**Background**

Survey and inspection crews carry cameras and sensors to sites by van and fly them above power lines, roofs and quarries. They need a large battery-powered hexacopter that two people can set up quickly. It should be red, so that it stands out against sky and ground. About 300 a year are planned.

**Goals**

- Carry a 5 kg payload and hover with it for 20 minutes, with a fifth of the charge left.
- Give a total thrust of at least 1.5 times the loaded weight.
- Weigh 12.5 kg ready to fly, without payload.
- Let the crew make it ready for the van by hand. Its largest piece must then fit a space of 1,000 x 1,000 x 750 mm.
- Make it impossible to set it up so that a rotor turns the wrong way for its place.
- Let the payload be changed without tools and go in one way only.
- Report position and heading, and send live video.

**Constraints**

- Wheelbase, from motor to opposite motor: 1,550 mm.
- Supply: 44.4 V nominal, to suit the crews' chargers.
- Payloads are up to 300 mm tall below their mount and must stay clear of the ground. They need 12 V at 3 A, and Ethernet.
- Touchdown at 1 m/s with full payload, with the rotors still bearing the weight, must leave no damage.
- Protection to IP43: the aircraft works in rain.
- Each rotor may pull with 65 N at its peak.
- Factory cost aim: 5,000 euros, without battery packs and payload. All tooling together: 60,000 euros.

---

**What the brief loads**

The brief's 12.5 kg and the payload make 17.5 kg, but the pieces add up to about 1.9 kg more, even before wiring. I therefore size for 19.4 kg loaded, which is 190 N or 32 N a rotor in hover. The worst arm load is 65 N at the motor. The worst gear load is the touchdown.

**Propellers and motors inside 1,550 mm**

The rotors lean inward by 3 degrees with their arms, so neighbouring hubs stand 772 mm apart. A 30 inch propeller (762 mm) leaves 10 mm between tips. A 28 inch one (711 mm) leaves about 60 mm, so I take that, in balanced carbon from stock, with the clockwise ones drilled to order.

It needs about 1.06 N m at 2,400 rpm in loaded hover and 2.2 N m at peak thrust. A flat outer-rotor motor with a 105 mm stator is rated at 1.1 and 2.2 N m and drives the propeller directly. A smaller geared motor would add six gear sets to lubricate and seal. Two 6802 bearings carry each shaft, and a threaded retainer holds it against the rotor's pull.

Six motors at 1.06 N m and 251 rad/s give 1,600 W. At 85 % efficiency that is 42 A from 44.4 V. Twenty minutes with a fifth in reserve needs 17.5 Ah, so two six-cell packs of 22 Ah in series leave room for ageing.

**Shell or skeleton**

A carbon shell that carries the arm loads would be lightest. It also means laying up, curing and trimming 300 hulls and 1,800 motor pods a year, which works against the cost aim. I separate the jobs: a thin plastic skin and a small stiff frame.

Hull and pods are rotomoulded PA6, 1.5 mm thick. The process makes a hollow hull with six stubs without a core, and its closed ends and hatch are trimmed afterwards. Injection moulding would need a large tool with moving cores for the stubs. The lid is an open dome, so it is formed from polycarbonate sheet.

The skin cannot also be the frame. A 55 mm nylon stub with a 1.5 mm wall, at 1 GPa when damp, is about 26 times softer in bending than a carbon tube of 40 x 38 at 100 GPa. Six such spars run inside the stubs.

**Closing the arm moments across the hull**

At 118 mm from the centre, 65 N at the motor makes 43 N m. Three tubes running right through would have to cross over each other, and would stack to 120 mm in a hull 195 mm high. Instead each spar ends in an aluminium saddle, screwed between two 1 mm aluminium plates 56 mm apart: the deck below and the battery tray above. The plates take the moment as a pull and push of about 770 N, and the middle stays free for boards.

The saddles are cut from one 6063-T6 extrusion, since 1,800 a year share a section. Deck and tray are laser-cut 6061-T6.

**Arms that come off, and only go back right**

Folding arms would save loose pieces. With the joint 449 mm out, an arm folded down puts its shaft tip 70 mm outside the joint. That makes about 1,036 mm across, over the limit, so the arms plug in.

The joint carries 65 N x 327 mm = 21 N m. A turned aluminium spigot slides into its socket with 0.06 mm of play, and an M54 x 2 collar, turned by hand, pulls the flange tight. The key sits underneath on anticlockwise arms and at the side on clockwise ones, so neither kind seats in the other's socket. One O-ring seals the joint. The drag of a second, greased one is meant to keep the collar from shaking loose. That isn't shown yet: if the collar creeps in a vibration test, it needs a catch.

A propeller of the wrong hand pushes down and flips the aircraft at take-off, and with one screw pattern it would fit any hub. The four hub screws therefore stand on a 23 mm circle on anticlockwise rotors and on a 25 mm one on clockwise rotors. That puts the holes 1 mm out of line, and a 3.2 mm hole gives an M3 screw only 0.1 mm to each side.

The arm is a stock carbon tube of 48 x 46. An extruded and milled mount, bonded in its end, carries the motor on four aluminium spacers, so the nylon pod takes no thrust. The speed controller closes the pod from below on a finned heat sink in the air stream.

**Landing at 1 m/s**

I estimate 6.7 N/mm for a leg with its root. The force is then v x sqrt(k m / 4) = sqrt(6,700 x 19.4 / 4) = 180 N a leg. The skid lies 235 mm outboard of the socket's mouth, so the 14 x 1 mm leg sees 42 N m, or 341 MPa. 6061-T6 yields at 240 MPa, so the legs are bent from 7075-T6, which yields at about 500.

The moment crosses the hull in two aluminium box ribs under the deck. A milled block bonded in each rib end takes the foot screws, so the rib's 1 mm floor is clamped, not bent. The skids are stock carbon tube, joined to the legs by moulded tees of glass-filled nylon.

**Hanging the payload**

A turned drum hangs on four rubber mounts. Washers of 16 mm under its 10 mm roof holes keep it on if the rubber tears. A bayonet takes the payload, and one of its three gaps is wider, so it enters one way. The mouth is 370 mm above the floor.

**Wires, antennas and rain**

Each arm gets a 14 AWG pair behind a 30 A fuse, and a signal lead. Both pass through contacts in the joint, so no lead runs outside. The power board holds a solid-state main switch and the 12 V and 5 V converters. The satellite antenna and compass stand on a keyed mast, about 130 mm above the supply leads in its stub. Three rod antennas hang from moulded clamps on the stubs, and an elbowed one sits under the mast's stub.

The lid lies over a sponge strip on a sloping coaming. The panel's buttons, the grommets and most antenna jacks are sealed. The motors run wet: tubes drain each motor's well past the controller.

**Order of assembly and service**

1. Ribs go in through the hatch, then panel fittings, then legs and skids.
2. The deck goes in with its saddles. Spars with sockets are pushed in through the stubs and bonded.
3. Drum, boards, tray, antennas and gasket follow.
4. Arms are built apart, each with the bell for its hand, plugged in, and then get their propellers. Packs and lid go on last.

An arm changes by hand, and a controller drops out after four screws. A spar is bonded in, so replacing one is workshop work.

**Check against the brief**

- Payload and hover: 22 Ah x 0.8 / 42 A = 25 minutes; to be tested. Loaded hover uses 1.06 of the motor's rated 1.1 N m, so there is little thermal margin: 0.7 kg more, wiring included, uses it up. A burnt-out motor can bring the aircraft down, so before release the winding's heat must be measured over a full hover with wiring and payload; if it is too high, the motor needs a taller stator, which adds mass.
- Thrust: 65 N a rotor gives 2.05 times the weight. Six arms at 21 A would draw 126 A, and the flight controller holds the sum to 110 A, which leaves about 1.9 against the 1.5 asked. Met by calculation.
- Peak pull: with 65 N on every rotor I estimate 77 MPa in the saddles, against a yield of 170; to be load-tested.
- Mass: missed. Hull, frame, packs and gear 9.0 kg, lid 0.3 and six arms at 0.85 make 14.4 kg before wiring. That is the price of a separate skin and frame. Packs of 18 Ah would save 5 kg x 4/22 = 0.9 kg but leave hardly any room for ageing, and the rest would take a carbon shell. Before release I must ask the buyer whether the weight or the cost aim gives way.
- Wheelbase and voltage: met, 1,550 mm and 44.4 V.
- Transport: met, about 900 x 860 x 650 mm without arms, in a space of 1,000 x 1,000 x 750.
- Arms by hand, and none on a wrong-handed socket: met. No propeller of the set can be screwed to a hub of the other hand: met, by the two screw circles. A clockwise propeller drilled on 23 mm would still fit an anticlockwise hub, so clockwise spares must be drilled to order too. Still open: the turning sense is set in the speed controller, which is alike on all arms, so the flight controller must check it before take-off.
- Payload change: met, by a bayonet without tools, one way only. Supply: met, 12 V at 3 A and Ethernet; the converter gives 5 A and the video radio takes 0.5.
- Ground clearance: met. A 300 mm payload has 70 mm with the legs unloaded, about 63 mm standing, and 43 mm when the legs give 27 mm at touchdown.
- Touchdown: met by calculation when all four legs land together and the skids can slide apart; landing on one skid first, or on ground that grips, is to be tested. With the motors cut, a leg takes about 234 N and the ribs' slots just reach yield. Two legs taking the whole landing would see sqrt(6,700 x 19.4 / 2) = 255 N each, so the ribs need narrower slots or thicker walls. A leg can be replaced, but a rib lies under the deck and is workshop work.
- Position, heading and video link: fitted, to be tested in flight. The pictures come from a camera in the payload.
- IP43: to be tested. The lid flexes between its two latches, so the strip is pressed unevenly and will not stop a jet. If spray gets in, the lid needs more latches; the elbowed antenna's jack must be changed for a sealed one.
- Cost and tooling: not costed; both must be priced against 5,000 and 60,000 euros before release. Rotomoulded skins, a formed lid, stock tubes and shared extrusions serve them.

design.py (build123d, millimetres) builds the pieces and their assembly, and ends with product, the parts list, where each made piece names the folder of its shop programs. Its other words: bodies: what moves as one, the first standing still; joins: how the copies of a body hold; joints: a tree, each at 0 in the pose drawn; followers: pushed along until they touch; cables: drawn only; order: each copy with the way it comes from, and how far; show: about six seconds of the product at work; yearly: how many are made in a year; spec: the ratings, loads, sizes and flows of such a product; drives: what moves each axis; tools: tool points with their payload; balances: it walks, flies, swims or balances. Part 1 of 3:

FILE: design.py
import functools
import math

from build123d import *


# ---------------------------------------------------------------- layout
# Hull sizes count from the point where the six arm axes meet. The skids run along x, the switch panel faces -x.
HULL_Z = 473
WHEELBASE = 1550
DIHEDRAL = 3
ARMS = (30, 90, 150, 210, 270, 330)
BLADE_ANGLES = (-50, 13, 67, -60, 2, 52)
MOTOR_X = WHEELBASE / 2 / math.cos(math.radians(DIHEDRAL))
JOINT_X = 449
WALL = 1.5
M3_CLEAR, M4_CLEAR, BOND = 3.4, 4.5, 0.05

# ---------------------------------------------------------------- hull
BELLY_Z, FLOOR_R = -45, 150
SEAM_R, SEAM_Z, SEAM_LEAN = 214, 68, 42
FLANK = [(FLOOR_R, BELLY_Z), (203, -37), (237, -15), (248, 12), (238, 41), (SEAM_R, SEAM_Z)]
COAMING_R, COAMING_H, HATCH_R = 209.5, 6, 197  # a cone that centres the lid and carries its gasket
FINGER_R, FINGER_DEPTH = 100, 3
STUB_D, STUB_END, STUB_ROUND, STUB_ROOT = 55, JOINT_X - 15, 410, 200
STUB_FLARE, STUB_RISE, STUB_EASE, STUB_BLEND = 0.35, 0.06, 25, 16
STUB_BEAD, STUB_BEAD_L = 58, 2
STUB_CAP = 6  # the moulding's closed end, which is trimmed off
KEEL_W, KEEL_END, KEEL_Z, KEEL_DRAFT, KEEL_EDGE, KEEL_BLEND = 64, 168, -48, 10, 4, 3
LAND_DEPTH, LATCH_LAND, LAND_R = 1.8, 1, 30
LATCHES = (180, 0)
LATCH_SCREWS = (-16, -30)
BUTTON_Z, BUTTON_TURN, BUTTON_D = 39, 7.3, 19
LAMP_Z, LAMP_THREAD = 0, 12
PIN_Z, PIN_TURNS = -35.4, (63, 117, 243, 297)
CLAMP_X, CLAMPED, MAST_ARM = 313, (30, 150, 270), 270
COAX_HOLE, COAX_WAIST, COAX_D = 6, 6.7, 2.5  # under each antenna clamp a hole squeezes a grommet's waist round the lead
VENT_AT, VENT_THREAD = (0, 50), 12  # a membrane vent for the barometer, in the still air between belly and drum
ELBOW_X, ELBOW_TURN = 282, 22
SMA_D, SMA_HOLE = 6.35, 6.5  # SMA bulkhead thread, 1/4-36
GROMMET_HOLE, LOOM_D, LOOM_PCD, GNSS_LEAD = 14, 3, 5, 2.5

# ---------------------------------------------------------------- frame inside the hull
# Six carbon spars run from the arm sockets into saddles, which are screwed between the deck and the battery tray
SPAR_D, SPAR_WALL, SPAR_BOND = 40, 1, 0.15
SADDLE_X, SADDLE_WALL, SADDLE_CUSP = (95, 141), 1.3, 1
RAIL_Y, RAIL_Z, RAIL_STOCK = 26, (-25, 18.5), (-33, 26.5)  # the rails' outer side, their roots, and their faces as extruded
RAIL_FILLET = 2.5  # between each rail and its web
SADDLE_SCREW_R, SADDLE_SCREW_Y, SADDLE_TAP, SADDLE_HOLE = (100, 136), 23, 10, 3.2
NOTCH_FLAT, NOTCH_ROOT, NOTCH_DEPTH = 8, 10, 7.5  # the notches' round roots lead the screws' load into the webs
RING_WINDOW, RING_WINDOW_DEPTH = (27, 34, 6), 22

# ---------------------------------------------------------------- lid
LID_WALL, LID_Z, CROWN_Z = 1.25, SEAM_Z + 0.6, 150
DOME = [(SEAM_R, SEAM_Z), (187, 98), (162, 126), (134, 143), (70, 149), (0, CROWN_Z)]
SCOOP = [(260, 87), (130, 92), (90, 172)]
SCOOP_ROOT, SCOOP_EDGE = 8, 5
KEEPER_X, KEEPER_Y, KEEPER_T = 17, 8, 1.2
GASKET_W, GASKET_T, GASKET_START = 7, 3, 0.5  # the lid lies on it like a shingle and squeezes it
LATCH_PIVOT, LOOP_PIVOT, LOOP_BAR, LOOP_WIRE = (-8, 6.5), (-22, 4.8), (1.1, 3.6), 2.2

# ---------------------------------------------------------------- arm joint: (radius, z), z from the socket's mouth outward
COLLAR_THREAD, COLLAR_PITCH = 54, 2  # M54 x 2
SOCKET_OUT = [(21, -68), (21.35, -67.5), (21.35, -41.5), (25.3, -39.5), (25.3, -15), (28.5, -15), (28.5, -13), (27, -13), (27, -11.7), (25.6, -11.7), (25.6, -9), (27, -9), (27, -1.2), (25.8, 0)]
SPAR_END, SPAR_SEAT = -39, SPAR_D / 2 + SPAR_BOND  # the socket sits on its spar; 0.7 of adhesive round its shank takes up the stub's unformed bore
SOCKET_IN = [(24.6, 0), (24, -1.5), (24, -32.4), (22, -32.4), (22, -37), (19, -37), (19, SPAR_END), (SPAR_SEAT, SPAR_END), (SPAR_SEAT, -67.4), (20.45, -68)]
SPIGOT_OUT = [(23.4, -32), (23.97, -30.5), (23.97, -16.3), (23.2, -16.3), (23.2, -15), (23.97, -15), (23.97, 0), (25.7, 0), (25.7, 3), (22.9, 3), (22.9, 30.5), (22.4, 31)]
SPIGOT_IN = [(21.8, 31), (21.8, 26), (19.5, 26), (19.5, 20), (21, 20), (21, -29), (22, -29), (22, -32)]
SPIGOT_RECESSES = [(21.8, -2.5, 20), (22.3, -27.5, -9.5)]  # they leave full walls for the screws and the key
COLLAR_OUT = [(30, -12), (30.5, -11.5), (30.5, 5), (29.5, 6)]
COLLAR_IN = [(24.3, 6), (24.3, 3), (27.3, 3), (27.3, -1), (27, -1), (27, -9), (27.35, -9), (27.35, -11.4), (27.8, -12)]
FLUTES, FLUTE_FLOOR, FLUTE_CUTTER, FLUTE_RUN, FLUTE_END = 18, 29.3, 5, 3, 1.5
KEY_D, KEY_L, KEY_R, KEY_Z, KEY_SLOT = 4, 5, 25.5, -6, 4.1  # the key finds its slot before the contacts touch
KEY_TURNS = (0, 90)  # underneath on anticlockwise arms and at the side on clockwise ones, so neither seats in the other's socket
SEAL_BORE, SEAL_CORD, SEAL_Z = 46, 1, -15.65  # O-ring 46 x 1
DRAG_BORE, DRAG_CORD, DRAG_Z = 51, 2, -10.35  # O-ring 51 x 2, greased and squeezed by an eighth; its drag keeps the collar from shaking loose
ARM_PIN_Z, ARM_PIN_TURNS = 23, (90, 270)
INSULATOR_D, INSULATOR_T, INSULATOR_Z = 43.9, 3, (-37, -32)
TAB_W, TAB_R, TAB_RELIEF, TAB_FLOOR, TAB_RUN = 4, 23.5, 3.2, 21, 5  # a tab clocks each insulator in a slot of its socket or spigot
CONTACT_D, CONTACT_Y, SIGNAL_D, SIGNAL_X, CONTACT_L, CONTACT_TAIL = 5.5, 11, 12, -10, 8, 8  # 4 mm bullet contacts and a six-pole insert
FLOAT, SIGNAL_FLAT = 0.2, 5.3  # the contacts float in silicone, and a flat clocks the insert

# ---------------------------------------------------------------- arm: x from the motor axis outward
TUBE_D, TUBE_BORE, TUBE_END = 48, 46, JOINT_X + 3 - MOTOR_X
CUFF_D, CUFF_X, CUFF_SEAT = 49.8, -142, 48.3
NECK = [(-146, 43, 43, 2), (-132, 52, 50.5, 2.2), (-118, 60, 52, 2.8), (-104, 64, 52.5, 3.2), (-90, 65, 52.5, 3.4), (-76, 66, 52.5, 3.4), (-60, 67, 52.5, 3.4), (-44, 68, 52.5, 3.4)]
POD_R, POD_TOP, POD_TOP_R, POD_BOTTOM, POD_BOTTOM_R = 66, 34, 64, -44, 62
POD_CORNER, POD_RIM, NECK_BLEND = 9, 2.5, 4
WELL_R, WELL_Z = 58, 17
RECESS_R, RECESS_Z, WINDOW = 49, -40, (80, 56, 12)
LEAD_X = 45
LEAD_D, LEADS_PCD = 2.6, 4
DRAINS, DRAIN_TUBE, DRAIN_D, DRAIN_CLEAR = [(-10, 38), (-10, -38)], 4, 3, 4.5  # tubes lead rain from the motor's well past the controller
# The motor mount is an extruded tube with a flat web, bonded in the arm's tube. The motor stands on it on four spacers, clear of the well's floor
BEAM_R, BEAM_TOP, BEAM_WEB, BEAM_STEP, BEAM_TIP, BEAM_BEVEL = (21.8, 23.3), 15, 2.5, -62, 22, 60
PLUG_R, PLUG_X, PLUG_LEAD = 22.9, (-92, -64), 0.5
BEAM_WINDOW, BEAM_WINDOW_X, BEAM_BORE = (36, 24, 6), -38, 22
MOTOR_SPACER = (4.3, 8, 3)

# ---------------------------------------------------------------- motor: z from the underside of its base
MOTOR_Z = BEAM_TOP + MOTOR_SPACER[2]
BASE_OUT = [(22.5, 0), (22.5, 12), (41.5, 12), (41.5, 15), (39.97, 15), (39.97, 22.5), (39.47, 23), (13.5, 23), (13.5, 24)]
BEARING_SEAT = 11.992  # 24 N7
BASE_IN = [(12.4, 24), (BEARING_SEAT, 23.6), (BEARING_SEAT, 19), (11, 19), (11, 9), (BEARING_SEAT, 9), (BEARING_SEAT, 0.4), (12.4, 0)]  # press seats for two 6802 bearings
BASE_PCD, BASE_CORE_R, BASE_LOBE, BASE_FILLET, BASE_TAP, BASE_TURN = 36, 13.5, 8, 3.5, 8, 45
BASE_WEB, BASE_POCKET, BASE_WINDOW = (12, 14), (BASE_CORE_R, 38.8), (17, 37.5, 9, 3.5)
BEARING, BEARING_SPLIT, BEARING_Z = (15, 24, 5), 17.9, (4, 19)
SLOTS, POLES = 36, 42
STATOR_R, STATOR_Z, TOOTH_W, SHOE = (40, 43, 52.7), (15, 23), 3, (7, 1.2)
COIL, COIL_R = (6.4, 13), (43.6, 51)
MAGNET_R = (53.2, 54.97)
BELL_R = 56.5
RING_IN, RING_Z = 55, (15, 26)
BELL_OUT = [(MAGNET_R[1] - 0.3, 24), (MAGNET_R[1], 24.3), (MAGNET_R[1], 26), (BELL_R, 26), (BELL_R, 32.8), (55.3, 34), (15, 34), (15, 37)]
BELL_IN = [(9.1, 37), (9.1, 35), (7.49, 35), (7.49, 24)]
BELL_POCKET, BELL_WEB, BELL_NOSE, BELL_RECESS = (15, 54), (32, 34), (8.9, 31), (55.3, 27, 32)
SPOKES, BELL_WINDOW, SPOKE_TAPER = 5, (19, 52.5, 14, 3.5), 5
SHAFT_OUT = [(7.2, 4.3), (7.5, 4.8), (7.5, 35), (9, 35), (9, 36.8), (4.98, 36.8), (4.98, 51.5), (4.48, 52)]
SHAFT_BORE, SHAFT_HOLLOW, RETAINER_THREAD, RETAINER_PITCH, SHAFT_TAP = 8, 34, 12, 1, 10
RETAINER_OUT = [(8.6, 2), (8.9, 2.3), (8.9, 4), (5.3, 4), (5.3, 5.6), (6, 5.6), (6, 11.3), (5.3, 12)]
RETAINER_HEX = 6
SPACER_R, SPACER_Z = (7.55, 8.7), (9, 19)

# ---------------------------------------------------------------- propeller: (radius, leading edge, trailing edge, pitch angle, thickness)
PROP_Z, HUB_D, HUB_T, HUB_BORE, HUB_PCD, HUB_PLATE_T, HUB_SCREW = 37, 32, 4.4, 10, (23, 25), 2, 3.2  # clockwise hubs have the wider screw circle, so no propeller fits a hub of the other hand
BLADE = [(8, 13, -13, 0, 3.9), (30, 14, -14, 3, 4.2), (52, 16, -16, 11, 4.4), (74, 19, -29, 19, 4.4), (96, 21, -42, 20, 4.4), (118, 22, -46, 18, 4.3), (140, 22, -45, 16, 4.2),
         (165, 22, -41, 13.5, 4), (195, 21, -36, 11.5, 3.7), (225, 19, -30, 10, 3.3), (255, 17, -25, 9, 3), (285, 14, -20, 8, 2.6), (310, 11, -17, 7.5, 2.2),
         (330, 8, -14, 7, 1.9), (343, 4.5, -12, 6.5, 1.6), (351, 0.5, -10.5, 6, 1.4), (355.5, -4, -9, 6, 1.2)]
BLADE_LAND, BLADE_CAMBER = 0.9, 0.035

# ---------------------------------------------------------------- speed controller
SINK_D, SINK_T, FIN_H, FIN_W, FIN_PITCH, FINS = 94, 1, 2.5, 1.2, 7.2, 7
SINK_SCREWS, ESC_SCREWS, BOSS_D, BOSS_H, PEDESTAL = (44, 66), (60, 36), 6, 2.5, (22, 38, 2)
PEDESTAL_X, PAD_T = 7, 0.5
SINK_GASKET_T, SINK_Z = 0.5, RECESS_Z - 0.4  # the gasket is squeezed by a fifth
DRAIN_Z = SINK_Z - SINK_T - 0.1
ESC, ESC_CORNER, ESC_HOLE, BOARD_HOLE, BOARD_T = (76, 52), 10, 2.7, 3.2, 1.6
ESC_SUPPLY, ESC_PHASES, ESC_SIGNAL = [(-34, -2.5), (-34, 2.5)], [(34.3, -3.5), (34.3, 0), (34.3, 3.5)], (-19, 21)  # XT30, MR30 and JST GH sockets

TRACK, SKID_L, SKID_D, TUBE_WALL, LEG_X = 834, 850, 12, 1, 105
LEG_D, LEG_LEAN, LEG_FOOT, LEG_GAP, LEG_R, LEG_ARC, LEG_HEAD = 14, 6, 60, 7, 426, 56, 32
TEE_WALL, TEE_L, TEE_H, TEE_GAP, TEE_BOSS, TEE_FACE = 2.5, 60, 56, 0.4, 8, 10
TEE_LEG_BOLTS, TEE_SKID_BOLTS, TUBE_HOLE = (24, 46), (-21, 21), 3.2
SKID_Z = SKID_D / 2 + TEE_WALL
CAP_L, CAP_END = 20, 4
SEAT_DEPTH, LUG, LUG_H, LUG_L, LEG_PIN = 26, 20, 18, 28, 13
FOOT_W, FOOT_T, FOOT_BACK, FOOT_BOLT_X, FOOT_BOLT_Y = 38, 3, 145, 15, (149, 182)  # the screws stand in the foot's corners, close to the rib's webs
FOOT_SPACER, FOOT_SPACER_HOLE = (3.2, 7, 2), 6.9  # pressed into the keel; the foot screws clamp these, not the nylon
RIB_L, RIB_W, RIB_H, RIB_T, RIB_SLOT_W, RIB_WINDOW = 376, 40, 20, 1, 22, 28
RIB_SLOTS, WEB_HOLE, WEB_PITCH, WEB_HOLES = [(15, 84), (111, 131)], 10, 14, 13  # the end centres of the slots in floor and roof, and a row of holes along each web
RIB_NUTS = [(-14, y) for y in (-95, 0, 95)]
CLINCH_HOLE = 4.2  # self-clinching M3 nuts; in the rib an offset anvil reaches them through the slots
# A crush block is bonded in each end of a rib. The foot screws go into its four posts, which stand from floor to roof against the webs
CRUSH_BOND, CRUSH_BASE, CRUSH_WINDOW, CRUSH_LIP = 0.15, 1.5, 32, 1.5
POST, POST_CORNER, POST_THREAD = 7, 0.5, 7

SHEET_T, PLATE_R, PLATE_SIDE, PLATE_CORNER = 1, 143, 28, 6
SADDLE_WINDOW, WINDOW_CORNER = (26, 32), 6
DECK_Z = KEEL_Z + FOOT_SPACER[2] + RIB_H
DECK_HOLE, DECK_HOLE_PCD = 28, 148
DECK_BORE, DECK_TONGUE, DECK_SPACER, SPACER_H = 66, (130, 28, 92), (6.2, 12), DECK_Z - BELLY_Z - WALL
POWER, POWER_CORNER, POWER_POSTS, POWER_POST_H = (150, 146), 30, (70, 120), 8
POWER_Z = DECK_Z + SHEET_T + POWER_POST_H
OUTLET_R, OUTLET_GAP, INLETS, INLET_L = 65, 5, [(-63, 5.45), (-63, -5.45)], 25  # XT30 outlets, and an XT90 inlet that faces -x
POWER_LINK, POWER_BUTTON, POWER_VIDEO = (66, -9), (-45, 50), (66, 9)
PILOT, PILOT_CORNER, PILOT_SCREWS, DAMPER = 84, 4, 72, (8, 15)
PILOT_Z = POWER_Z + BOARD_T + DAMPER[1]
PORT_EDGE, PORT_PITCH = 36, 14.5
PORTS = {30: (0, 3), "video": (0, 2), "power": (0, 1), 330: (0, 0), "receiver": (90, 0), "payload": (90, 1), 90: (90, 2), 150: (180, 0), "safety": (180, 2), "lamp": (180, 1), 210: (180, 3), 270: (270, 1), "gnss": (270, 2), "telemetry": (270, 3)}
RADIOS = {"Video radio": ((136, 0), (46, 70, 20)), "Telemetry radio": ((53, -98), (50, 30, 12)), "Receiver": ((53, 98), (40, 28, 10))}
RADIO_EAR, RADIO_EAR_T = 4, 2
TRAY_Z, TRAY_BORE, TRAY_TONGUE = 31, 130, (-130, 32, 100)
PACK, PACK_Y, CUSHION = (205, 90, 65), 46, (26, 172, 4)
PACK_STOP, PACK_STOPS = (3.2, 10, 14), (218, 40)
CUSHION_X, CUSHION_CORNER, HEAD_ROOM = 73, 3, 8
STRAP_X, STRAP_W, STRAP_T, STRAP_SLOT = 45, 25, 1.2, 4
XT90, XT90_AT, XT90_POLES, XT90_SCREWS = (11, 22), (-126, 24), 11, 30  # XT90 panel connector

# ---------------------------------------------------------------- payload drum: z from its top
# Four bolts from the deck pass through the drum's roof; the payload lies on rubber that is squeezed, over a washer too large for the roof's hole
MOUNT, MOUNT_SQUARE, MOUNT_NECK = (16, 15, 10), 72, 10
MOUNT_SLEEVE, MOUNT_WASHER = (4.2, 6, 45), (4.3, 16, 1)
DRUM_OUT = [(66.4, -43), (67, -42.4), (67, -0.6), (66.4, 0)]
DRUM_IN = [(8.1, 0), (8.1, -1.5), (66, -1.5), (66, -40), (60, -40), (60, -43)]
ROOF_HOLE, ROOF_PCD = 38, 80
BAYONET_RUNS, BAYONET_X, BAYONET_CUTTER = {0: 26, 120: 20, 240: 20}, 58.7, 10  # one gap is wider, so a payload enters one way
STOP_D, STOP_L, STOP_TURN, PAYLOAD_THREAD = 3, 8, 50, 16  # dowels that stand on the lip end the turn
LOCK_D, LOCK_R, LOCK_TURN = 3, 63, 75  # after each gap, a hole for the payload's sprung pin, which keeps it from turning back

CLAMP_W, CLAMP_WALL, CLAMP_GAP, CLAMP_DRAFT = 40, 2, 0.2, 1  # the ears meet when the stub has been squeezed by twice the gap
BEAD = [(-10, 1.5), (-6, 5.2), (0, 6.5), (6, 5.2), (10, 1.5)]
CHANNEL = [(-7.5, -1), (-4.5, 2.8), (0, 4), (4.5, 2.8), (7.5, -1)]
EAR_T, EAR_OUT, EAR_SCREW_X, EAR_SCREW_OUT, EAR_BOSS, EAR_PILOT = 3, 12, 14, 7, (6.4, 10.5), 2.4
CLAMP_ROOT, BEAD_ROOT, BOSS_ROOT = 1.25, 1.5, 0.6  # radii of the inside corners
CONE = [(10, -30), (7, -54)]
CONE_TIP = 2
PEG_X, PEG_D, PEG_L = 14, 4, 2.5
MAST_D, MAST_Z, MAST_SPIGOT, GUSSET_X = 25, (50, 112), 12, 4
MAST_KEY, MAST_NOTCH = (3.9, 2.5), 4  # keys in both ends of the mast hold the compass to the hull's heading
DISC_R, DISC_H, DISC_Z, DISC_WALL, DISC_LIP = 66, 22, 138, 1.3, 2.5
GNSS_R, GNSS_Z, GNSS_PCD, GNSS_TURNS = 40, -6, 68, (0, 110, 250)  # uneven, so that the module fits one way
GNSS_POST, GNSS_SEAT, GNSS_FLOOR, CAP_BOSS, CAP_PILOT = 9, 6, 2.5, 5.6, 12  # three screws from below hold module and cap
WHIPS = {30: ("Receiver antenna", 255, 9, 6), 150: ("Video antenna", 335, 15, 13), 270: ("Telemetry antenna", 125, 10, 8)}
ELBOW_DROP, ELBOW_L, ELBOW_DIP = 32, 112, 12
COUPLING_L, COUPLING_BORE, COUPLING_RIBS, SWIVEL = 14, 10, 24, (5, 22, -48)


# ================================================================ places
def sin(a):
    return math.sin(math.radians(a))


def cos(a):
    return math.cos(math.radians(a))


def grid(dx, dy):
    return [(x * dx / 2, y * dy / 2) for x in (-1, 1) for y in (-1, 1)]


def ring(d, count, start=0):
    return [(d / 2 * cos(start + k * 360 / count), d / 2 * sin(start + k * 360 / count)) for k in range(count)]


FLIP = Rot(180, 0, 0)


def along_arm(angle):
    """x runs out along the arm."""
    return Rot(0, 0, angle) * Rot(0, -DIHEDRAL, 0)


def at_joint(angle):
    """z runs out along the arm from the socket's mouth, x points down."""
    return along_arm(angle) * Pos(JOINT_X, 0, 0) * Rot(0, 90, 0)


def radial(turn, r, z):
    """On a cylinder about z, with its own z pointing out."""
    return Rot(0, 0, turn) * Pos(r, 0, z) * Rot(0, 90, 0)


def on_slope(angle, r, z, lean):
    """On the hull's side, with x up the slope and z pointing out."""
    return Rot(0, 0, angle) * Location(Plane((r, 0, z), (-sin(lean), 0, cos(lean)), (cos(lean), 0, sin(lean))))


FLANK_WAYS = ((1, 0), (-sin(SEAM_LEAN), cos(SEAM_LEAN)))
DOME_WAYS = (FLANK_WAYS[1], (-1, 0))


def inset(points, ways, by, count):
    """Points of a profile, moved in by a wall."""
    curve = Edge.make_spline([Vector(p) for p in points], [Vector(w) for w in ways])
    spots = [(curve @ (k / (count - 1)), curve % (k / (count - 1))) for k in range(count)]
    return [(p.X - by * t.Y, p.Y + by * t.X) for p, t in spots]


def land(angle, z):
    """The flat spot on the flank that a button or lamp sits on."""
    points = inset(FLANK, FLANK_WAYS, LAND_DEPTH, 400)
    k = min(range(1, len(points) - 1), key=lambda i: abs(points[i][1] - z))
    (r0, z0), (r1, z1) = points[k - 1], points[k + 1]
    return on_slope(angle, *points[k], math.degrees(math.atan2(r0 - r1, z1 - z0)))


LATCH_AT = [on_slope(a, SEAM_R, SEAM_Z, SEAM_LEAN) * Pos(0, 0, -LATCH_LAND) for a in LATCHES]
BUTTON_AT = [land(180 + side * BUTTON_TURN, BUTTON_Z) for side in (-1, 1)]
LAMP_AT = land(180, LAMP_Z)
KEEPER_Z = LATCH_LAND + 0.1


def stub_size(x):
    """Half width and half height of a stub, which spreads toward the hull."""
    spread = math.hypot(STUB_ROUND - x, STUB_EASE) - STUB_EASE
    return (STUB_D + STUB_FLARE * spread) / 2, (STUB_D + STUB_RISE * spread) / 2


ELBOW_AT = along_arm(MAST_ARM) * Pos(ELBOW_X, 0, -stub_size(ELBOW_X)[1]) * Rot(0, -math.degrees(STUB_RISE / 2), 0)
FOOT_BOLTS = [(x, side * y) for side in (-1, 1) for y in FOOT_BOLT_Y for x in (-FOOT_BOLT_X, FOOT_BOLT_X)]
FOOT_MID, CRUSH_W, CRUSH_H = sum(FOOT_BOLT_Y) / 2, RIB_W - 2 * (RIB_T + CRUSH_BOND), RIB_H - 2 * (RIB_T + CRUSH_BOND)
MOTOR_BOLTS = ring(BASE_PCD, 4, BASE_TURN)
SADDLE_SCREWS = [(r, side * SADDLE_SCREW_Y) for r in SADDLE_SCREW_R for side in (-1, 1)]
FRAME_SCREWS = [(x * cos(a) - y * sin(a), x * sin(a) + y * cos(a)) for a in ARMS for x, y in SADDLE_SCREWS]
DECK_SCREWS = [(side * (LEG_X + x), y) for side in (-1, 1) for x, y in RIB_NUTS]
DECK_TOP, TRAY_TOP, SADDLE_MID = DECK_Z + SHEET_T, TRAY_Z + SHEET_T, sum(SADDLE_SCREW_R) / 2
GNSS_SCREWS = [(GNSS_PCD / 2 * cos(t), GNSS_PCD / 2 * sin(t)) for t in GNSS_TURNS]
EAR_SCREWS = [(x, side * (stub_size(CLAMP_X + x)[0] + EAR_SCREW_OUT)) for x in (-EAR_SCREW_X, EAR_SCREW_X) for side in (-1, 1)]
TEE_BOLTS = [(0, y) for y in TEE_LEG_BOLTS] + [(x, 0) for x in TEE_SKID_BOLTS]

# The leg lies in the y-z plane, with z = 0 on the floor.
LEG_SLOPE = LEG_LEAN + LEG_ARC
LEG_UP, LEG_IN = Vector(0, -sin(LEG_LEAN), cos(LEG_LEAN)), Vector(0, -sin(LEG_SLOPE), cos(LEG_SLOPE))
SKID_AT = Vector(0, TRACK / 2, SKID_Z)
LEG_CENTRE = SKID_AT + LEG_UP * LEG_FOOT - Vector(0, cos(LEG_LEAN), sin(LEG_LEAN)) * LEG_R
LEG_TOP = LEG_CENTRE + Vector(0, cos(LEG_SLOPE), sin(LEG_SLOPE)) * LEG_R + LEG_IN * LEG_HEAD
SEAT_END = LEG_TOP - Vector(0, 0, HULL_Z + KEEL_Z)
SEAT_MOUTH = SEAT_END - LEG_IN * SEAT_DEPTH


def port(name):
    """A socket of the flight controller: its place, and the edge that it stands on."""
    side, slot = PORTS[name]
    along = (slot - 1.5) * PORT_PITCH
    return PORT_EDGE * cos(side) - along * sin(side), PORT_EDGE * sin(side) + along * cos(side), side


def outlet(angle, side):
    """A pole of the power board's outlet for an arm."""
    return OUTLET_R * cos(angle) - side * OUTLET_GAP / 2 * sin(angle), OUTLET_R * sin(angle) + side * OUTLET_GAP / 2 * cos(angle)


def radio_screws(size):
    return [(0, side * (size[1] / 2 + RADIO_EAR)) for side in (-1, 1)]


# ================================================================ sketches and bodies that several pieces share
def half_section(*lines):
    """The face that a turned piece is revolved from."""
    return Face(Wire.make_polygon([(r, 0, z) for line in lines for r, z in line]))


def disc(r, z):
    return Face(Wire.make_circle(r, Plane.XY.offset(z)))


def oval(x, half_w, half_h):
    return Face(Wire([Edge.make_ellipse(half_w + 1e-6, half_h, Plane.YZ.offset(x))]))


def squircle(x, w, h, n):
    """A section between an ellipse (n = 2) and a rectangle."""
    turns = [k * 15 - 90 for k in range(24)]
    reach = [(abs(cos(t)) ** n + abs(sin(t)) ** n) ** (-1 / n) for t in turns]
    points = [Vector(x, w / 2 * r * cos(t), h / 2 * r * sin(t)) for t, r in zip(turns, reach)]
    return Face(Wire([Edge.make_spline(points, periodic=True, parameters=list(range(25)))]))


def windows(count, inner, outer, spoke, corner, taper=0):
    """The openings between the spokes of a wheel; one spoke lies along x."""
    with BuildSketch() as openings:
        Circle(outer)
        Circle(inner, mode=Mode.SUBTRACT)
        with PolarLocations((inner + outer) / 2, count):
            length = outer - inner + 10
            Trapezoid(spoke + length * math.tan(math.radians(taper)), length, 90 - taper, rotation=-90, mode=Mode.SUBTRACT)
        fillet(openings.vertices(), corner)
    return openings.sketch


# ================================================================ hull and lid
@functools.cache
def hull_body(wall=0.0):
    """The closed hull as it leaves the mould, or with a wall the room inside it."""
    with BuildPart() as stub:
        loft([oval(x, *(s - wall for s in stub_size(x))) for x in range(STUB_ROOT, STUB_ROUND + 1, 15)])
        extrude(stub.faces().sort_by(Axis.X)[-1], STUB_END - STUB_ROUND)
        foot, crest, end = STUB_END - 2.5 * STUB_BEAD_L + wall / 4, STUB_END - STUB_BEAD_L + wall / 4, STUB_END + STUB_CAP - wall
        bead = [(0, foot - 1), (STUB_D / 2 - 0.5 - wall, foot - 1), (STUB_BEAD / 2 - wall, crest), (STUB_BEAD / 2 - wall, end), (0, end)]
        with BuildSketch():
            Polygon(*[(x, r) for r, x in bead], align=None)
        revolve(axis=Axis.X)
    with BuildPart() as keel:
        rise = 42
        for z, grow in ((KEEL_Z + wall, 0), (KEEL_Z + rise, (rise - wall) * math.tan(math.radians(KEEL_DRAFT)))):
            with BuildSketch(Plane.XY.offset(z)):
                SlotCenterToCenter(2 * KEEL_END, KEEL_W + 2 * (grow - wall), rotation=90)
        loft(ruled=True)
        fillet(keel.edges().group_by(Axis.Z)[0], KEEL_EDGE - wall)
    flank = inset(FLANK, FLANK_WAYS, wall, 15)
    ledge = SEAM_Z - wall
    with BuildPart() as hull:
        with BuildSketch(Plane.XZ):
            with BuildLine():
                Spline(flank, tangents=FLANK_WAYS)
                Line(flank[-1], (flank[-1][0] - 1, SEAM_Z))
                Polyline((flank[-1][0] - 1, SEAM_Z), (0, SEAM_Z), (0, BELLY_Z + wall), flank[0])
            make_face()
            with Locations((0, ledge)):
                Rectangle(2 * SEAM_R, 10, align=(Align.CENTER, Align.MIN), mode=Mode.SUBTRACT)
        revolve(axis=Axis.Z)
        with Locations(*[along_arm(a) for a in ARMS]):
            add(stub.part)
        roots = [e for e in hull.edges().filter_by(GeomType.BSPLINE) if e.is_closed and (e.center() - Vector(0, 0, e.center().Z)).length < ELBOW_X]
        fillet(roots, STUB_BLEND + wall)
        with Locations((-LEG_X, 0), (LEG_X, 0)):
            add(keel.part)
        fillet(hull.edges(Select.NEW), KEEL_BLEND + wall)
        with Locations(*[p * Pos(-20, 0, -wall) for p in LATCH_AT]):
            Box(2 * LAND_R, 2.4 * LAND_R, 6, align=(Align.CENTER, Align.CENTER, Align.MIN), mode=Mode.SUBTRACT)
        with Locations(*[radial(a, SEAM_R, SEAM_Z - FINGER_DEPTH + FINGER_R) for a in LATCHES]):
            Cylinder(FINGER_R + wall, 30, mode=Mode.SUBTRACT)
        root, lean, foot = COAMING_R - wall * math.tan(math.radians(45 - SEAM_LEAN / 2)), math.tan(math.radians(SEAM_LEAN)), FINGER_DEPTH + 1
        with Locations((0, 0, ledge - foot)):
            Cone(root + foot * lean, root - COAMING_H * lean, foot + COAMING_H, align=(Align.CENTER, Align.CENTER, Align.MIN))
        with Locations(*[p * Pos(0, 0, -wall) for p in (*BUTTON_AT, LAMP_AT)]):
            Cylinder(LAND_R, 6, align=(Align.CENTER, Align.CENTER, Align.MIN), mode=Mode.SUBTRACT)
    return hull.part


def hull_holes():
    """Each hole through the hull's wall: a place on the outside, with z pointing out, and its diameter."""
    holes = [(at_joint(a) * radial(t, STUB_D / 2, PIN_Z), M3_CLEAR) for a in ARMS for t in PIN_TURNS]
    holes += [(p * Pos(x, 0, 0), M3_CLEAR) for p in LATCH_AT for x in LATCH_SCREWS]
    holes += [(p, BUTTON_D + 0.5) for p in BUTTON_AT] + [(LAMP_AT, LAMP_THREAD + 0.2), (ELBOW_AT * FLIP, SMA_HOLE)]
    holes += [(along_arm(a) * Pos(CLAMP_X, 0, -stub_size(CLAMP_X)[1]) * FLIP, COAX_HOLE) for a in CLAMPED]
    holes += [(along_arm(a) * Pos(CLAMP_X + PEG_X, 0, -stub_size(CLAMP_X + PEG_X)[1]) * FLIP, PEG_D + 0.2) for a in CLAMPED]
    holes += [(along_arm(MAST_ARM) * Pos(CLAMP_X, 0, stub_size(CLAMP_X)[1]), GROMMET_HOLE)]
    holes += [(Pos(side * LEG_X + x, y, KEEL_Z) * FLIP, FOOT_SPACER_HOLE) for side in (-1, 1) for x, y in FOOT_BOLTS]
    holes += [(Pos(x, y, BELLY_Z) * FLIP, MOUNT_SLEEVE[1] + 2 * BOND) for x, y in grid(MOUNT_SQUARE, MOUNT_SQUARE)]
    return holes + [(Pos(0, 0, BELLY_Z) * FLIP, GROMMET_HOLE), (Pos(*VENT_AT, BELLY_Z) * FLIP, VENT_THREAD + 0.2)]


def bores(holes):
    return [place * Solid.make_cylinder(d / 2, 8, Plane.XY.offset(-4)) for place, d in holes]


def make_hull():
    with BuildPart() as hull:
        add(hull_body())
        add(hull_body(WALL), mode=Mode.SUBTRACT)
        extrude(disc(HATCH_R, SEAM_Z), 2 * COAMING_H, mode=Mode.SUBTRACT)
        with Locations(*[along_arm(a) * Pos(STUB_END + 5, 0, 0) for a in ARMS]):
            Box(10, 70, 70, mode=Mode.SUBTRACT)
        add(bores(hull_holes()), mode=Mode.SUBTRACT)
    return hull.part


@functools.cache
def lid_body(wall=0.0):
    """The lid as a solid, running on below its rim; with a wall, the tool that it is formed over."""
    dome = inset(DOME, DOME_WAYS, wall, 21)
    top, skirt = (0, CROWN_Z - wall), SEAM_Z - 6
    (y0, z0), (y1, z1), (y2, z2) = SCOOP
    with BuildPart() as lid:
        with BuildSketch(Plane.XZ):
            with BuildLine():
                Spline(*dome[:-1], top, tangents=DOME_WAYS)
                Polyline(top, (0, skirt), (dome[0][0] + (dome[0][1] - skirt) * math.tan(math.radians(SEAM_LEAN)), skirt), dome[0])
            make_face()
        revolve(axis=Axis.Z)
        with BuildSketch(Plane.YZ):
            with BuildLine():
                FilletPolyline((y0, z0 - wall), (y1 - 0.6 * wall, z1 - wall), (y2 - 1.1 * wall, z2), radius=SCOOP_ROOT + wall)
                Polyline((y2 - 1.1 * wall, z2), (y0, z2), (y0, z0 - wall))
            make_face()
            mirror(about=Plane.YZ)
        extrude(amount=y0, both=True, mode=Mode.SUBTRACT)
        fillet([e for e in lid.edges().filter_by(GeomType.BSPLINE) if abs(e.center().Y) > y2 / 2], SCOOP_EDGE - wall)
    return lid.part


def lid_holes():
    return [(p * Pos(KEEPER_X, y, LATCH_LAND), M3_CLEAR) for p in LATCH_AT for y in (-KEEPER_Y, KEEPER_Y)]


def make_lid():
    with BuildPart() as lid:
        add(lid_body())
        add(lid_body(LID_WALL), mode=Mode.SUBTRACT)
        split(bisect_by=Plane.XY.offset(LID_Z))
        add(bores(lid_holes()), mode=Mode.SUBTRACT)
    return lid.part


def make_gasket():
    with BuildPart() as gasket:
        with BuildSketch(Plane.XZ):
            with Locations(Pos(COAMING_R, 0) * Rot(0, 0, SEAM_LEAN) * Pos(0, GASKET_START)):
                Rectangle(GASKET_T, GASKET_W, align=(Align.MIN, Align.MIN))
        revolve(axis=Axis.Z)
    return gasket.part


# ================================================================ frame
def make_spar():
    return sleeve(SPAR_D / 2 - SPAR_WALL, SPAR_D / 2, SADDLE_X[0] - JOINT_X, SPAR_END)


def saddle_section(bore):
    """A ring between two webs, each of which ends in a rail at the top and at the bottom."""
    outer, (low, high) = SPAR_SEAT + SADDLE_WALL, RAIL_STOCK
    with BuildSketch() as section:
        with Locations((SPAR_SEAT, low)):
            Rectangle(SADDLE_WALL, high - low, align=(Align.MIN, Align.MIN))
        for root, face in zip(RAIL_Z, RAIL_STOCK):
            with Locations((SPAR_SEAT, (root + face) / 2)):
                Rectangle(RAIL_Y - SPAR_SEAT, abs(face - root), align=(Align.MIN, Align.CENTER))
        mirror(about=Plane.YZ)
        Circle(outer - 0.01)
        fillet([v for v in section.vertices() if abs(v.Y) < SPAR_D / 4], SADDLE_CUSP)
        fillet([v for v in section.vertices() if math.isclose(abs(v.X), outer)], RAIL_FILLET)
        Circle(bore, mode=Mode.SUBTRACT)
    return section.sketch


def make_saddle():
    """x runs along the spar; the faces for deck and tray lie level in the hull."""
    section, level = Plane.YZ.offset(SADDLE_X[0]) * saddle_section(SPAR_SEAT), Rot(0, DIHEDRAL, 0)
    with BuildPart() as saddle:
        extrude(section, SADDLE_X[1] - SADDLE_X[0], dir=(1, 0, 0))
        for face in (level * Pos(0, 0, TRAY_Z), level * Pos(0, 0, DECK_TOP) * FLIP):
            split(bisect_by=Plane(face), keep=Keep.BOTTOM)
            with BuildSketch(Plane(face * Plane.XZ.location)):
                with Locations((SADDLE_MID, NOTCH_ROOT - NOTCH_DEPTH)):
                    SlotCenterToCenter(NOTCH_FLAT, 2 * NOTCH_ROOT)
            extrude(amount=RAIL_Y, both=True, mode=Mode.SUBTRACT)
            with BuildSketch(Plane(face)):
                with Locations((SADDLE_MID, 0)):
                    RectangleRounded(*RING_WINDOW)
            extrude(amount=-RING_WINDOW_DEPTH, mode=Mode.SUBTRACT)
            with Locations(*[face * Pos(x, y, 0) for x, y in SADDLE_SCREWS]):
                Hole(1.5, SADDLE_TAP)
    return saddle.part


# ================================================================ arm and its joint
@functools.cache
def arm_body(wall=0.0):
    """The closed pod and neck as it leaves the mould, or with a wall the room inside it."""
    top, bottom = POD_TOP - wall, POD_BOTTOM + wall
    with BuildPart() as arm:
        with BuildSketch(Plane.XZ) as pod:
            with BuildLine():
                Spline((POD_BOTTOM_R - wall, bottom), (POD_R - wall, 0), (POD_TOP_R - wall, top), tangents=((0.18, 1), (-0.12, 1)))
                Polyline((POD_TOP_R - wall, top), (0, top), (0, bottom), (POD_BOTTOM_R - wall, bottom))
            make_face()
            fillet(pod.vertices().group_by(Axis.Y)[0].sort_by(Axis.X)[-1], POD_CORNER - wall)
            fillet(pod.vertices().group_by(Axis.Y)[-1].sort_by(Axis.X)[-1], POD_RIM - wall)
        revolve(axis=Axis.Z)
        loft([squircle(x, w - 2 * wall, h - 2 * wall, n) for x, w, h, n in NECK])
        fillet([e for e in arm.edges().filter_by(GeomType.BSPLINE) if -POD_R - 1 < e.bounding_box().min.X and e.bounding_box().max.X < -POD_R / 2], NECK_BLEND + wall)
        with BuildSketch(Plane.YZ.offset(CUFF_X - STUB_CAP + wall)):
            Circle(CUFF_D / 2 - wall)
        extrude(amount=NECK[2][0] - CUFF_X + STUB_CAP - wall)
        well = [(0, WELL_Z - wall), (WELL_R - 2 + wall / 2, WELL_Z - wall), (WELL_R - 0.5 + wall, WELL_Z + 1.5 - wall / 2), (WELL_R + wall, POD_TOP + 1), (0, POD_TOP + 1)]
        revolve(half_section(well), Axis.Z, mode=Mode.SUBTRACT)
        recess = [(0, RECESS_Z + wall), (RECESS_R - 1 + wall, RECESS_Z + wall), (RECESS_R + wall, POD_BOTTOM - 1), (0, POD_BOTTOM - 1)]
        revolve(half_section(recess), Axis.Z, mode=Mode.SUBTRACT)
    return arm.part


def arm_holes():
    holes = [(Pos(x, y, WELL_Z), MOTOR_SPACER[1] + 0.2) for x, y in MOTOR_BOLTS] + [(Pos(LEAD_X, 0, WELL_Z), GROMMET_HOLE)]
    holes += [(Pos(x, y, 0) * wall, DRAIN_TUBE + 2 * BOND) for x, y in DRAINS for wall in (Pos(0, 0, WELL_Z), Pos(0, 0, RECESS_Z) * FLIP)]
    return holes + [(Pos(x, y, RECESS_Z) * FLIP, CLINCH_HOLE) for x, y in grid(*SINK_SCREWS)]


def make_arm():
    with BuildPart() as arm:
        add(arm_body())
        add(arm_body(WALL), mode=Mode.SUBTRACT)
        split(bisect_by=Plane.YZ.offset(CUFF_X))
        with BuildSketch(Plane.YZ.offset(CUFF_X)):
            Circle(CUFF_SEAT / 2)
        extrude(amount=NECK[2][0] - CUFF_X, mode=Mode.SUBTRACT)
        with BuildSketch(Plane.XY.offset(RECESS_Z)):
            RectangleRounded(*WINDOW)
        extrude(amount=2 * WALL, both=True, mode=Mode.SUBTRACT)
        add(bores(arm_holes()), mode=Mode.SUBTRACT)
    return arm.part


def make_arm_tube():
    with BuildPart() as tube:
        with BuildSketch(Plane.YZ.offset(TUBE_END)):
            Circle(TUBE_D / 2)
            Circle(TUBE_BORE / 2, mode=Mode.SUBTRACT)
        extrude(amount=PLUG_X[1] - TUBE_END)
        with Locations((JOINT_X + ARM_PIN_Z - MOTOR_X, 0, 0)):
            Cylinder(M3_CLEAR / 2, 2 * TUBE_D, rotation=(90, 0, 0), mode=Mode.SUBTRACT)
    return tube.part


def beam_section():
    with BuildSketch() as section:
        Circle(BEAM_R[1])
        with Locations((0, BEAM_TOP - BEAM_WEB / 2)):
            Rectangle(2 * BEAM_R[1], BEAM_WEB, mode=Mode.INTERSECT)
        add(Circle(BEAM_R[1], mode=Mode.PRIVATE) - Circle(BEAM_R[0], mode=Mode.PRIVATE))
    return section.sketch


def make_motor_mount():
    (nose, shoulder), (inner, outer) = PLUG_X, BEAM_R
    section = Plane.YZ.offset(nose) * beam_section()
    with BuildPart() as mount:
        extrude(section, 2 * BEAM_TIP - nose, dir=(1, 0, 0))
        split(bisect_by=Plane((BEAM_TIP, 0, BEAM_TOP), z_dir=(-cos(BEAM_BEVEL), 0, sin(BEAM_BEVEL))))
        with BuildSketch():
            Polygon((nose, PLUG_R - PLUG_LEAD), (nose + PLUG_LEAD, PLUG_R), (shoulder, PLUG_R), (shoulder, outer + 1), (nose, outer + 1), align=None)
            Polygon((nose, 0), (shoulder, 0), (shoulder, inner), (nose, inner), align=None)
        revolve(axis=Axis.X, mode=Mode.SUBTRACT)
        with Locations((BEAM_STEP, 0, BEAM_TOP)):
            Box(-2 * BEAM_STEP, 2 * outer, outer, align=(Align.MIN, Align.CENTER, Align.MIN), mode=Mode.SUBTRACT)
        with BuildSketch(Plane.XY.offset(BEAM_TOP)):
            with Locations((BEAM_WINDOW_X, 0)):
                RectangleRounded(*BEAM_WINDOW)
            Circle(BEAM_BORE / 2)
            with Locations(*MOTOR_BOLTS):
                Circle(MOTOR_SPACER[0] / 2)
        extrude(amount=-BEAM_WEB, mode=Mode.SUBTRACT)
    return mount.part

def keyed_socket(turn):
    with BuildPart() as socket:
        revolve(half_section(SOCKET_OUT, SOCKET_IN), Axis.Z)
        with BuildSketch(Plane.YZ.rotated((0, 0, turn))):
            SlotCenterToCenter(-2 * KEY_Z + 1, KEY_SLOT, rotation=90)
        extrude(amount=COLLAR_THREAD, mode=Mode.SUBTRACT)
        with BuildSketch(Plane.YZ.offset(TAB_FLOOR)):
            with Locations((0, INSULATOR_Z[0] + TAB_RUN / 2)):
                SlotCenterToCenter(TAB_RUN, KEY_SLOT, rotation=90)
        extrude(amount=COLLAR_THREAD, mode=Mode.SUBTRACT)
        add(bores([(radial(t, 24, PIN_Z), 3) for t in PIN_TURNS]), mode=Mode.SUBTRACT)
    return socket.part


def make_socket():
    return keyed_socket(KEY_TURNS[0])


def make_socket_cw():
    return keyed_socket(KEY_TURNS[1])


def keyed_spigot(turn):
    with BuildPart() as spigot:
        revolve(half_section(SPIGOT_OUT, SPIGOT_IN), Axis.Z)
        for r, z0, z1 in SPIGOT_RECESSES:
            extrude(disc(r, z0), z1 - z0, mode=Mode.SUBTRACT)
        with BuildSketch(Plane.YZ):
            with Locations((0, INSULATOR_Z[1])):
                SlotCenterToCenter(2 * INSULATOR_T, KEY_SLOT, rotation=90)
        extrude(amount=COLLAR_THREAD, mode=Mode.SUBTRACT)
        add(bores([(radial(turn, 22, KEY_Z), KEY_D - 0.02)] + [(radial(t, 22, ARM_PIN_Z), 3) for t in ARM_PIN_TURNS]), mode=Mode.SUBTRACT)
    return spigot.part


def make_spigot():
    return keyed_spigot(KEY_TURNS[0])


def make_spigot_cw():
    return keyed_spigot(KEY_TURNS[1])


def make_collar():
    with BuildPart() as collar:
        revolve(half_section(COLLAR_OUT, COLLAR_IN), Axis.Z)
        with BuildSketch(Plane.XY.offset(FLUTE_END)):
            with PolarLocations(FLUTE_FLOOR + FLUTE_CUTTER / 2, FLUTES):
                SlotCenterToCenter(FLUTE_RUN, FLUTE_CUTTER, rotation=90)
        extrude(amount=COLLAR_OUT[0][1] - FLUTE_END, mode=Mode.SUBTRACT)
    return collar.part


def signal_hole():
    with BuildSketch() as hole:
        Circle(SIGNAL_D / 2 + FLOAT)
        split(bisect_by=Plane.YZ.offset(-SIGNAL_FLAT - BOND))
    return hole.sketch


def make_insulator():
    hole = signal_hole()
    with BuildPart() as insulator:
        with BuildSketch():
            Circle(INSULATOR_D / 2)
            Rectangle(TAB_R, TAB_W, align=(Align.MIN, Align.CENTER))
            with Locations(*[(TAB_R, side * (TAB_W + TAB_RELIEF) / 2) for side in (-1, 1)]):
                SlotCenterToCenter(2 * (TAB_R - TAB_FLOOR), TAB_RELIEF, mode=Mode.SUBTRACT)
            with Locations((0, -CONTACT_Y), (0, CONTACT_Y)):
                Circle(CONTACT_D / 2 + FLOAT, mode=Mode.SUBTRACT)
            with Locations((SIGNAL_X, 0)):
                add(hole, mode=Mode.SUBTRACT)
        extrude(amount=INSULATOR_T)
    return insulator.part


# ================================================================ motor
def base_foot():
    """The bearing tube with four lobes for the mounting screws."""
    with BuildSketch() as foot:
        Circle(BASE_CORE_R)
        with PolarLocations(BASE_PCD / 4, 4):
            SlotCenterToCenter(BASE_PCD / 2, BASE_LOBE)
        fillet([v for v in foot.vertices() if abs(math.hypot(v.X, v.Y) - BASE_CORE_R) < 0.01], BASE_FILLET)
    return foot.sketch


def make_motor_base():
    foot, openings = base_foot(), windows(4, *BASE_WINDOW)
    with BuildPart() as base:
        revolve(half_section(BASE_OUT, BASE_IN), Axis.Z)
        with BuildSketch():
            Circle(BASE_POCKET[1])
            add(foot, mode=Mode.SUBTRACT)
        extrude(amount=BASE_WEB[0], mode=Mode.SUBTRACT)
        with BuildSketch(Plane.XY.offset(BASE_WEB[1])):
            Circle(BASE_POCKET[1])
            Circle(BASE_POCKET[0], mode=Mode.SUBTRACT)
        extrude(amount=BASE_OUT[-1][1], mode=Mode.SUBTRACT)
        extrude(openings, BASE_OUT[-1][1], dir=(0, 0, 1), mode=Mode.SUBTRACT)
        with Locations(*[Pos(x, y, 0) * FLIP for x, y in ring(BASE_PCD, 4)]):
            Hole(2, BASE_TAP)
            Hole(3.3 / 2, BASE_TAP + 2)
    return base.part


def drilled_bell(pcd):
    openings = windows(SPOKES, *BELL_WINDOW, SPOKE_TAPER)
    with BuildPart() as bell:
        revolve(half_section(BELL_OUT, BELL_IN), Axis.Z)
        with BuildSketch():
            Circle(BELL_POCKET[1])
            Circle(BELL_POCKET[0], mode=Mode.SUBTRACT)
        extrude(amount=BELL_WEB[0], mode=Mode.SUBTRACT)
        with BuildSketch(Plane.XY.offset(BELL_RECESS[1])):
            Circle(BELL_RECESS[0])
            Circle(BELL_POCKET[0], mode=Mode.SUBTRACT)
        extrude(amount=BELL_RECESS[2] - BELL_RECESS[1], mode=Mode.SUBTRACT)
        with BuildSketch():
            Circle(BELL_POCKET[0] + 1)
            Circle(BELL_NOSE[0], mode=Mode.SUBTRACT)
        extrude(amount=BELL_NOSE[1], mode=Mode.SUBTRACT)
        extrude(openings, PROP_Z, dir=(0, 0, 1), mode=Mode.SUBTRACT)
        with Locations(*[(x, y, PROP_Z) for x, y in ring(pcd, 4, 45)]):
            Hole(1.5)
    return bell.part


def make_bell():
    return drilled_bell(HUB_PCD[0])


def make_bell_cw():
    return drilled_bell(HUB_PCD[1])


def sleeve(inner, outer, z0, z1):
    with BuildPart() as tube:
        revolve(half_section([(inner, z0), (outer, z0), (outer, z1), (inner, z1)]), Axis.Z)
    return tube.part


def spacer(bore, d, length):
    return sleeve(bore / 2, d / 2, 0, length)


def make_flux_ring():
    return sleeve(RING_IN, BELL_R, *RING_Z)


def make_bearing_spacer():
    return sleeve(*SPACER_R, *SPACER_Z)


def make_shaft():
    low, high, core = SHAFT_OUT[0][1], SHAFT_OUT[-1][1], (RETAINER_THREAD - RETAINER_PITCH) / 2
    point = SHAFT_HOLLOW + (core - SHAFT_BORE / 2) * math.tan(math.radians(31))
    bore = [(SHAFT_BORE / 2, high), (SHAFT_BORE / 2, point), (core, SHAFT_HOLLOW), (core, low + SHAFT_TAP), (RETAINER_THREAD / 2, low + SHAFT_TAP), (RETAINER_THREAD / 2, low)]
    with BuildPart() as shaft:
        revolve(half_section(SHAFT_OUT, bore), Axis.Z)
    return shaft.part


def make_retainer():
    with BuildPart() as retainer:
        revolve(half_section(RETAINER_OUT, [(0, RETAINER_OUT[-1][1]), (0, RETAINER_OUT[0][1])]), Axis.Z)
        with BuildSketch():
            RegularPolygon(RETAINER_HEX / 2, 6, major_radius=False)
        extrude(amount=RETAINER_OUT[-1][1], mode=Mode.SUBTRACT)
    return retainer.part


def make_stator_core():
    inner, back, outer = STATOR_R
    with BuildPart() as core:
        with BuildSketch(Plane.XY.offset(STATOR_Z[0])):
            Circle(back)
            with PolarLocations((back + outer) / 2 - 0.5, SLOTS):
                Rectangle(outer - back, TOOTH_W)
            with PolarLocations(outer - SHOE[1] / 2 - 0.1, SLOTS):
                Rectangle(SHOE[1], SHOE[0])
            Circle(inner, mode=Mode.SUBTRACT)
        extrude(amount=STATOR_Z[1] - STATOR_Z[0])
    return core.part


def make_winding():
    middle, stack = sum(STATOR_Z) / 2, STATOR_Z[1] - STATOR_Z[0]
    with BuildPart() as coil:
        with BuildSketch(Plane.YZ.offset(COIL_R[0])):
            with Locations((0, middle)):
                RectangleRounded(*COIL, 2.4)
                Rectangle(TOOTH_W, stack, mode=Mode.SUBTRACT)
        extrude(amount=COIL_R[1] - COIL_R[0])
    links = sleeve(LEAD_X - 1, LEAD_X + 1, middle - COIL[1] / 2 - 1, middle - COIL[1] / 2 + 0.6)
    with BuildPart() as winding:
        add(links)
        with PolarLocations(0, SLOTS):
            add(coil.part)
    return winding.part


def make_magnet_ring():
    with BuildPart() as magnets:
        with BuildSketch(Plane.XY.offset(STATOR_Z[0])):
            Circle(MAGNET_R[1])
            Circle(MAGNET_R[0], mode=Mode.SUBTRACT)
            with PolarLocations(MAGNET_R[0], POLES):
                Rectangle(2.4, 1.2, mode=Mode.SUBTRACT)
        extrude(amount=STATOR_Z[1] - STATOR_Z[0])
    return magnets.part


def blade_lines(x, lead, trail, pitch, thick):
    """The upper, middle and lower line of a blade's section, from its leading edge back."""
    chord, camber = (lead - trail) / cos(pitch), BLADE_CAMBER * min(pitch / 8, 1)
    lines = []
    for side in (1, 0, -1):
        line = []
        for s in (0, 0.03, 0.1, 0.22, 0.38, 0.56, 0.76, 1):
            y = lead + (trail - lead) * s
            half = BLADE_LAND / 2 + (thick - BLADE_LAND) / 2 * 2.6 * math.sqrt(s) * (1 - s)
            line.append(Vector(x, y, HUB_T / 2 + y * math.tan(math.radians(pitch)) + 4 * camber * chord * s * (1 - s) + side * half))
        lines.append(line)
    return lines


def blade_section(row):
    upper, _, lower = blade_lines(*row)
    spline = lambda points: Edge.make_spline(points, parameters=[0, 0.7, 1.5, 2.5, 3.6, 4.7, 5.8, 7])
    return Face(Wire([spline(upper), Edge.make_line(upper[-1], lower[-1]), spline(lower), Edge.make_line(lower[0], upper[0])]))


def hub_holes(pcd):
    return [((0, 0), HUB_BORE)] + [(at, HUB_SCREW) for at in ring(pcd, 4, 45)]


@functools.cache
def propeller_body():
    """The propeller that turns anticlockwise seen from above, before its hub is drilled."""
    with BuildPart() as blade:
        loft([blade_section(row) for row in BLADE])
    edge, side = HUB_D / 2, HUB_D / 2 - 0.15
    with BuildPart() as propeller:
        revolve(half_section([(0, 0), (side, 0), (edge, HUB_T / 2), (side, HUB_T), (0, HUB_T)]), Axis.Z)
        with PolarLocations(0, 2):
            add(blade.part)
    return propeller.part


def drilled_propeller(pcd):
    with BuildPart() as propeller:
        add(propeller_body())
        for (x, y), d in hub_holes(pcd):
            with Locations((x, y, HUB_T)):
                Hole(d / 2, HUB_T)
    return propeller.part


def make_propeller_ccw():
    return drilled_propeller(HUB_PCD[0])


def make_propeller_cw():
    other = drilled_propeller(HUB_PCD[1])
    with BuildPart() as propeller:
        add(other)
        mirror(about=Plane.XZ, mode=Mode.REPLACE)
    return propeller.part


def drilled_hub_plate(pcd):
    with BuildPart() as plate:
        with BuildSketch():
            Circle(HUB_D / 2)
            for at, d in hub_holes(pcd):
                with Locations(at):
                    Circle(d / 2 + 0.1, mode=Mode.SUBTRACT)
        extrude(amount=HUB_PLATE_T)
    return plate.part


def make_hub_plate():
    return drilled_hub_plate(HUB_PCD[0])


def make_hub_plate_cw():
    return drilled_hub_plate(HUB_PCD[1])


# ================================================================ boards and the controller's heat sink
def make_heat_sink():
    with BuildPart() as sink:
        extrude(disc(SINK_D / 2, 0), -SINK_T)
        with BuildSketch(Plane.XY.offset(-SINK_T)):
            with GridLocations(0, FIN_PITCH, 1, FINS):
                Rectangle(SINK_D + 2, FIN_W)
            Circle(SINK_D / 2, mode=Mode.INTERSECT)
        extrude(amount=-FIN_H)
        with BuildSketch():
            with Locations(*grid(*ESC_SCREWS)):
                Circle(BOSS_D / 2)
        extrude(amount=BOSS_H)
        with BuildSketch():
            with Locations((PEDESTAL_X, 0)):
                RectangleRounded(*PEDESTAL)
        extrude(amount=BOSS_H - PAD_T)
        for places, d in ((grid(*ESC_SCREWS), 2.5), (grid(*SINK_SCREWS), M3_CLEAR), (DRAINS, DRAIN_CLEAR)):
            with Locations(*[(x, y, BOSS_H) for x, y in places]):
                Hole(d / 2)
    return sink.part


def make_sink_gasket():
    with BuildPart() as gasket:
        with BuildSketch():
            Circle(SINK_D / 2)
            RectangleRounded(*WINDOW, mode=Mode.SUBTRACT)
            for places, d in ((grid(*SINK_SCREWS), M3_CLEAR), (DRAINS, DRAIN_TUBE)):
                with Locations(*places):
                    Circle(d / 2, mode=Mode.SUBTRACT)
        extrude(amount=SINK_GASKET_T)
    return gasket.part


def board(size, corner, holes):
    with BuildPart() as laminate:
        with BuildSketch():
            RectangleRounded(*size, corner)
            for places, d in holes:
                with Locations(*places):
                    Circle(d / 2, mode=Mode.SUBTRACT)
        extrude(amount=BOARD_T)
    return laminate.part


def make_speed_controller():
    return board(ESC, ESC_CORNER, [(grid(*ESC_SCREWS), ESC_HOLE)])


def make_power_board():
    return board(POWER, POWER_CORNER, [(grid(*POWER_POSTS) + grid(PILOT_SCREWS, PILOT_SCREWS), BOARD_HOLE)])


def make_flight_controller():
    return board((PILOT, PILOT), PILOT_CORNER, [(grid(PILOT_SCREWS, PILOT_SCREWS), BOARD_HOLE)])


# ================================================================ landing gear
def make_leg():
    start, bend = SKID_AT + LEG_UP * LEG_GAP, SKID_AT + LEG_UP * LEG_FOOT
    with BuildPart() as leg:
        with BuildLine():
            Line(start, bend)
            ThreePointArc(bend, LEG_CENTRE + Vector(0, cos(LEG_LEAN + LEG_ARC / 2), sin(LEG_LEAN + LEG_ARC / 2)) * LEG_R, LEG_TOP - LEG_IN * LEG_HEAD)
            Line(LEG_TOP - LEG_IN * LEG_HEAD, LEG_TOP)
        with BuildSketch(Plane(start, (1, 0, 0), LEG_UP)):
            Circle(LEG_D / 2)
            Circle(LEG_D / 2 - TUBE_WALL, mode=Mode.SUBTRACT)
        sweep()
        across = [Plane(SKID_AT + LEG_UP * h, z_dir=LEG_UP.cross(Vector(1, 0, 0))) for h in TEE_LEG_BOLTS] + [Plane(LEG_TOP - LEG_IN * LEG_PIN, z_dir=(1, 0, 0))]
        with Locations(*across):
            Cylinder(TUBE_HOLE / 2, 2 * LEG_D, mode=Mode.SUBTRACT)
    return leg.part


def make_skid():
    with BuildPart() as skid:
        with BuildSketch(Plane.YZ):
            Circle(SKID_D / 2)
            Circle(SKID_D / 2 - TUBE_WALL, mode=Mode.SUBTRACT)
        extrude(amount=SKID_L / 2, both=True)
        with Locations(*[(side * LEG_X + x, 0, 0) for side in (-1, 1) for x in TEE_SKID_BOLTS]):
            Cylinder(TUBE_HOLE / 2, 2 * SKID_D, mode=Mode.SUBTRACT)
    return skid.part


def tee_room():
    """The two tubes and four bolts that a tee half is shaped round: the skid along x, the leg along y."""
    with BuildPart() as room:
        Cylinder(SKID_D / 2, TEE_L + 10, rotation=(0, 90, 0))
        with BuildSketch(Plane.XZ.offset(-LEG_GAP + 1.5)):
            Circle(LEG_D / 2)
        extrude(amount=-TEE_H)
        with Locations(*TEE_BOLTS):
            Cylinder(TUBE_HOLE / 2, TEE_FACE, align=(Align.CENTER, Align.CENTER, Align.MIN))
    return room.part


def tee_body():
    with BuildPart() as tee:
        Cylinder(SKID_D / 2 + TEE_WALL, TEE_L, rotation=(0, 90, 0))
        with BuildSketch(Plane.XZ):
            Circle(LEG_D / 2 + TEE_WALL)
        extrude(amount=-TEE_H)
        with Locations(*TEE_BOLTS):
            Cone(TEE_BOSS / 2 + 0.3, TEE_BOSS / 2, TEE_FACE, align=(Align.CENTER, Align.CENTER, Align.MIN))
        split(bisect_by=Plane.XY.offset(TEE_GAP))
    return tee.part
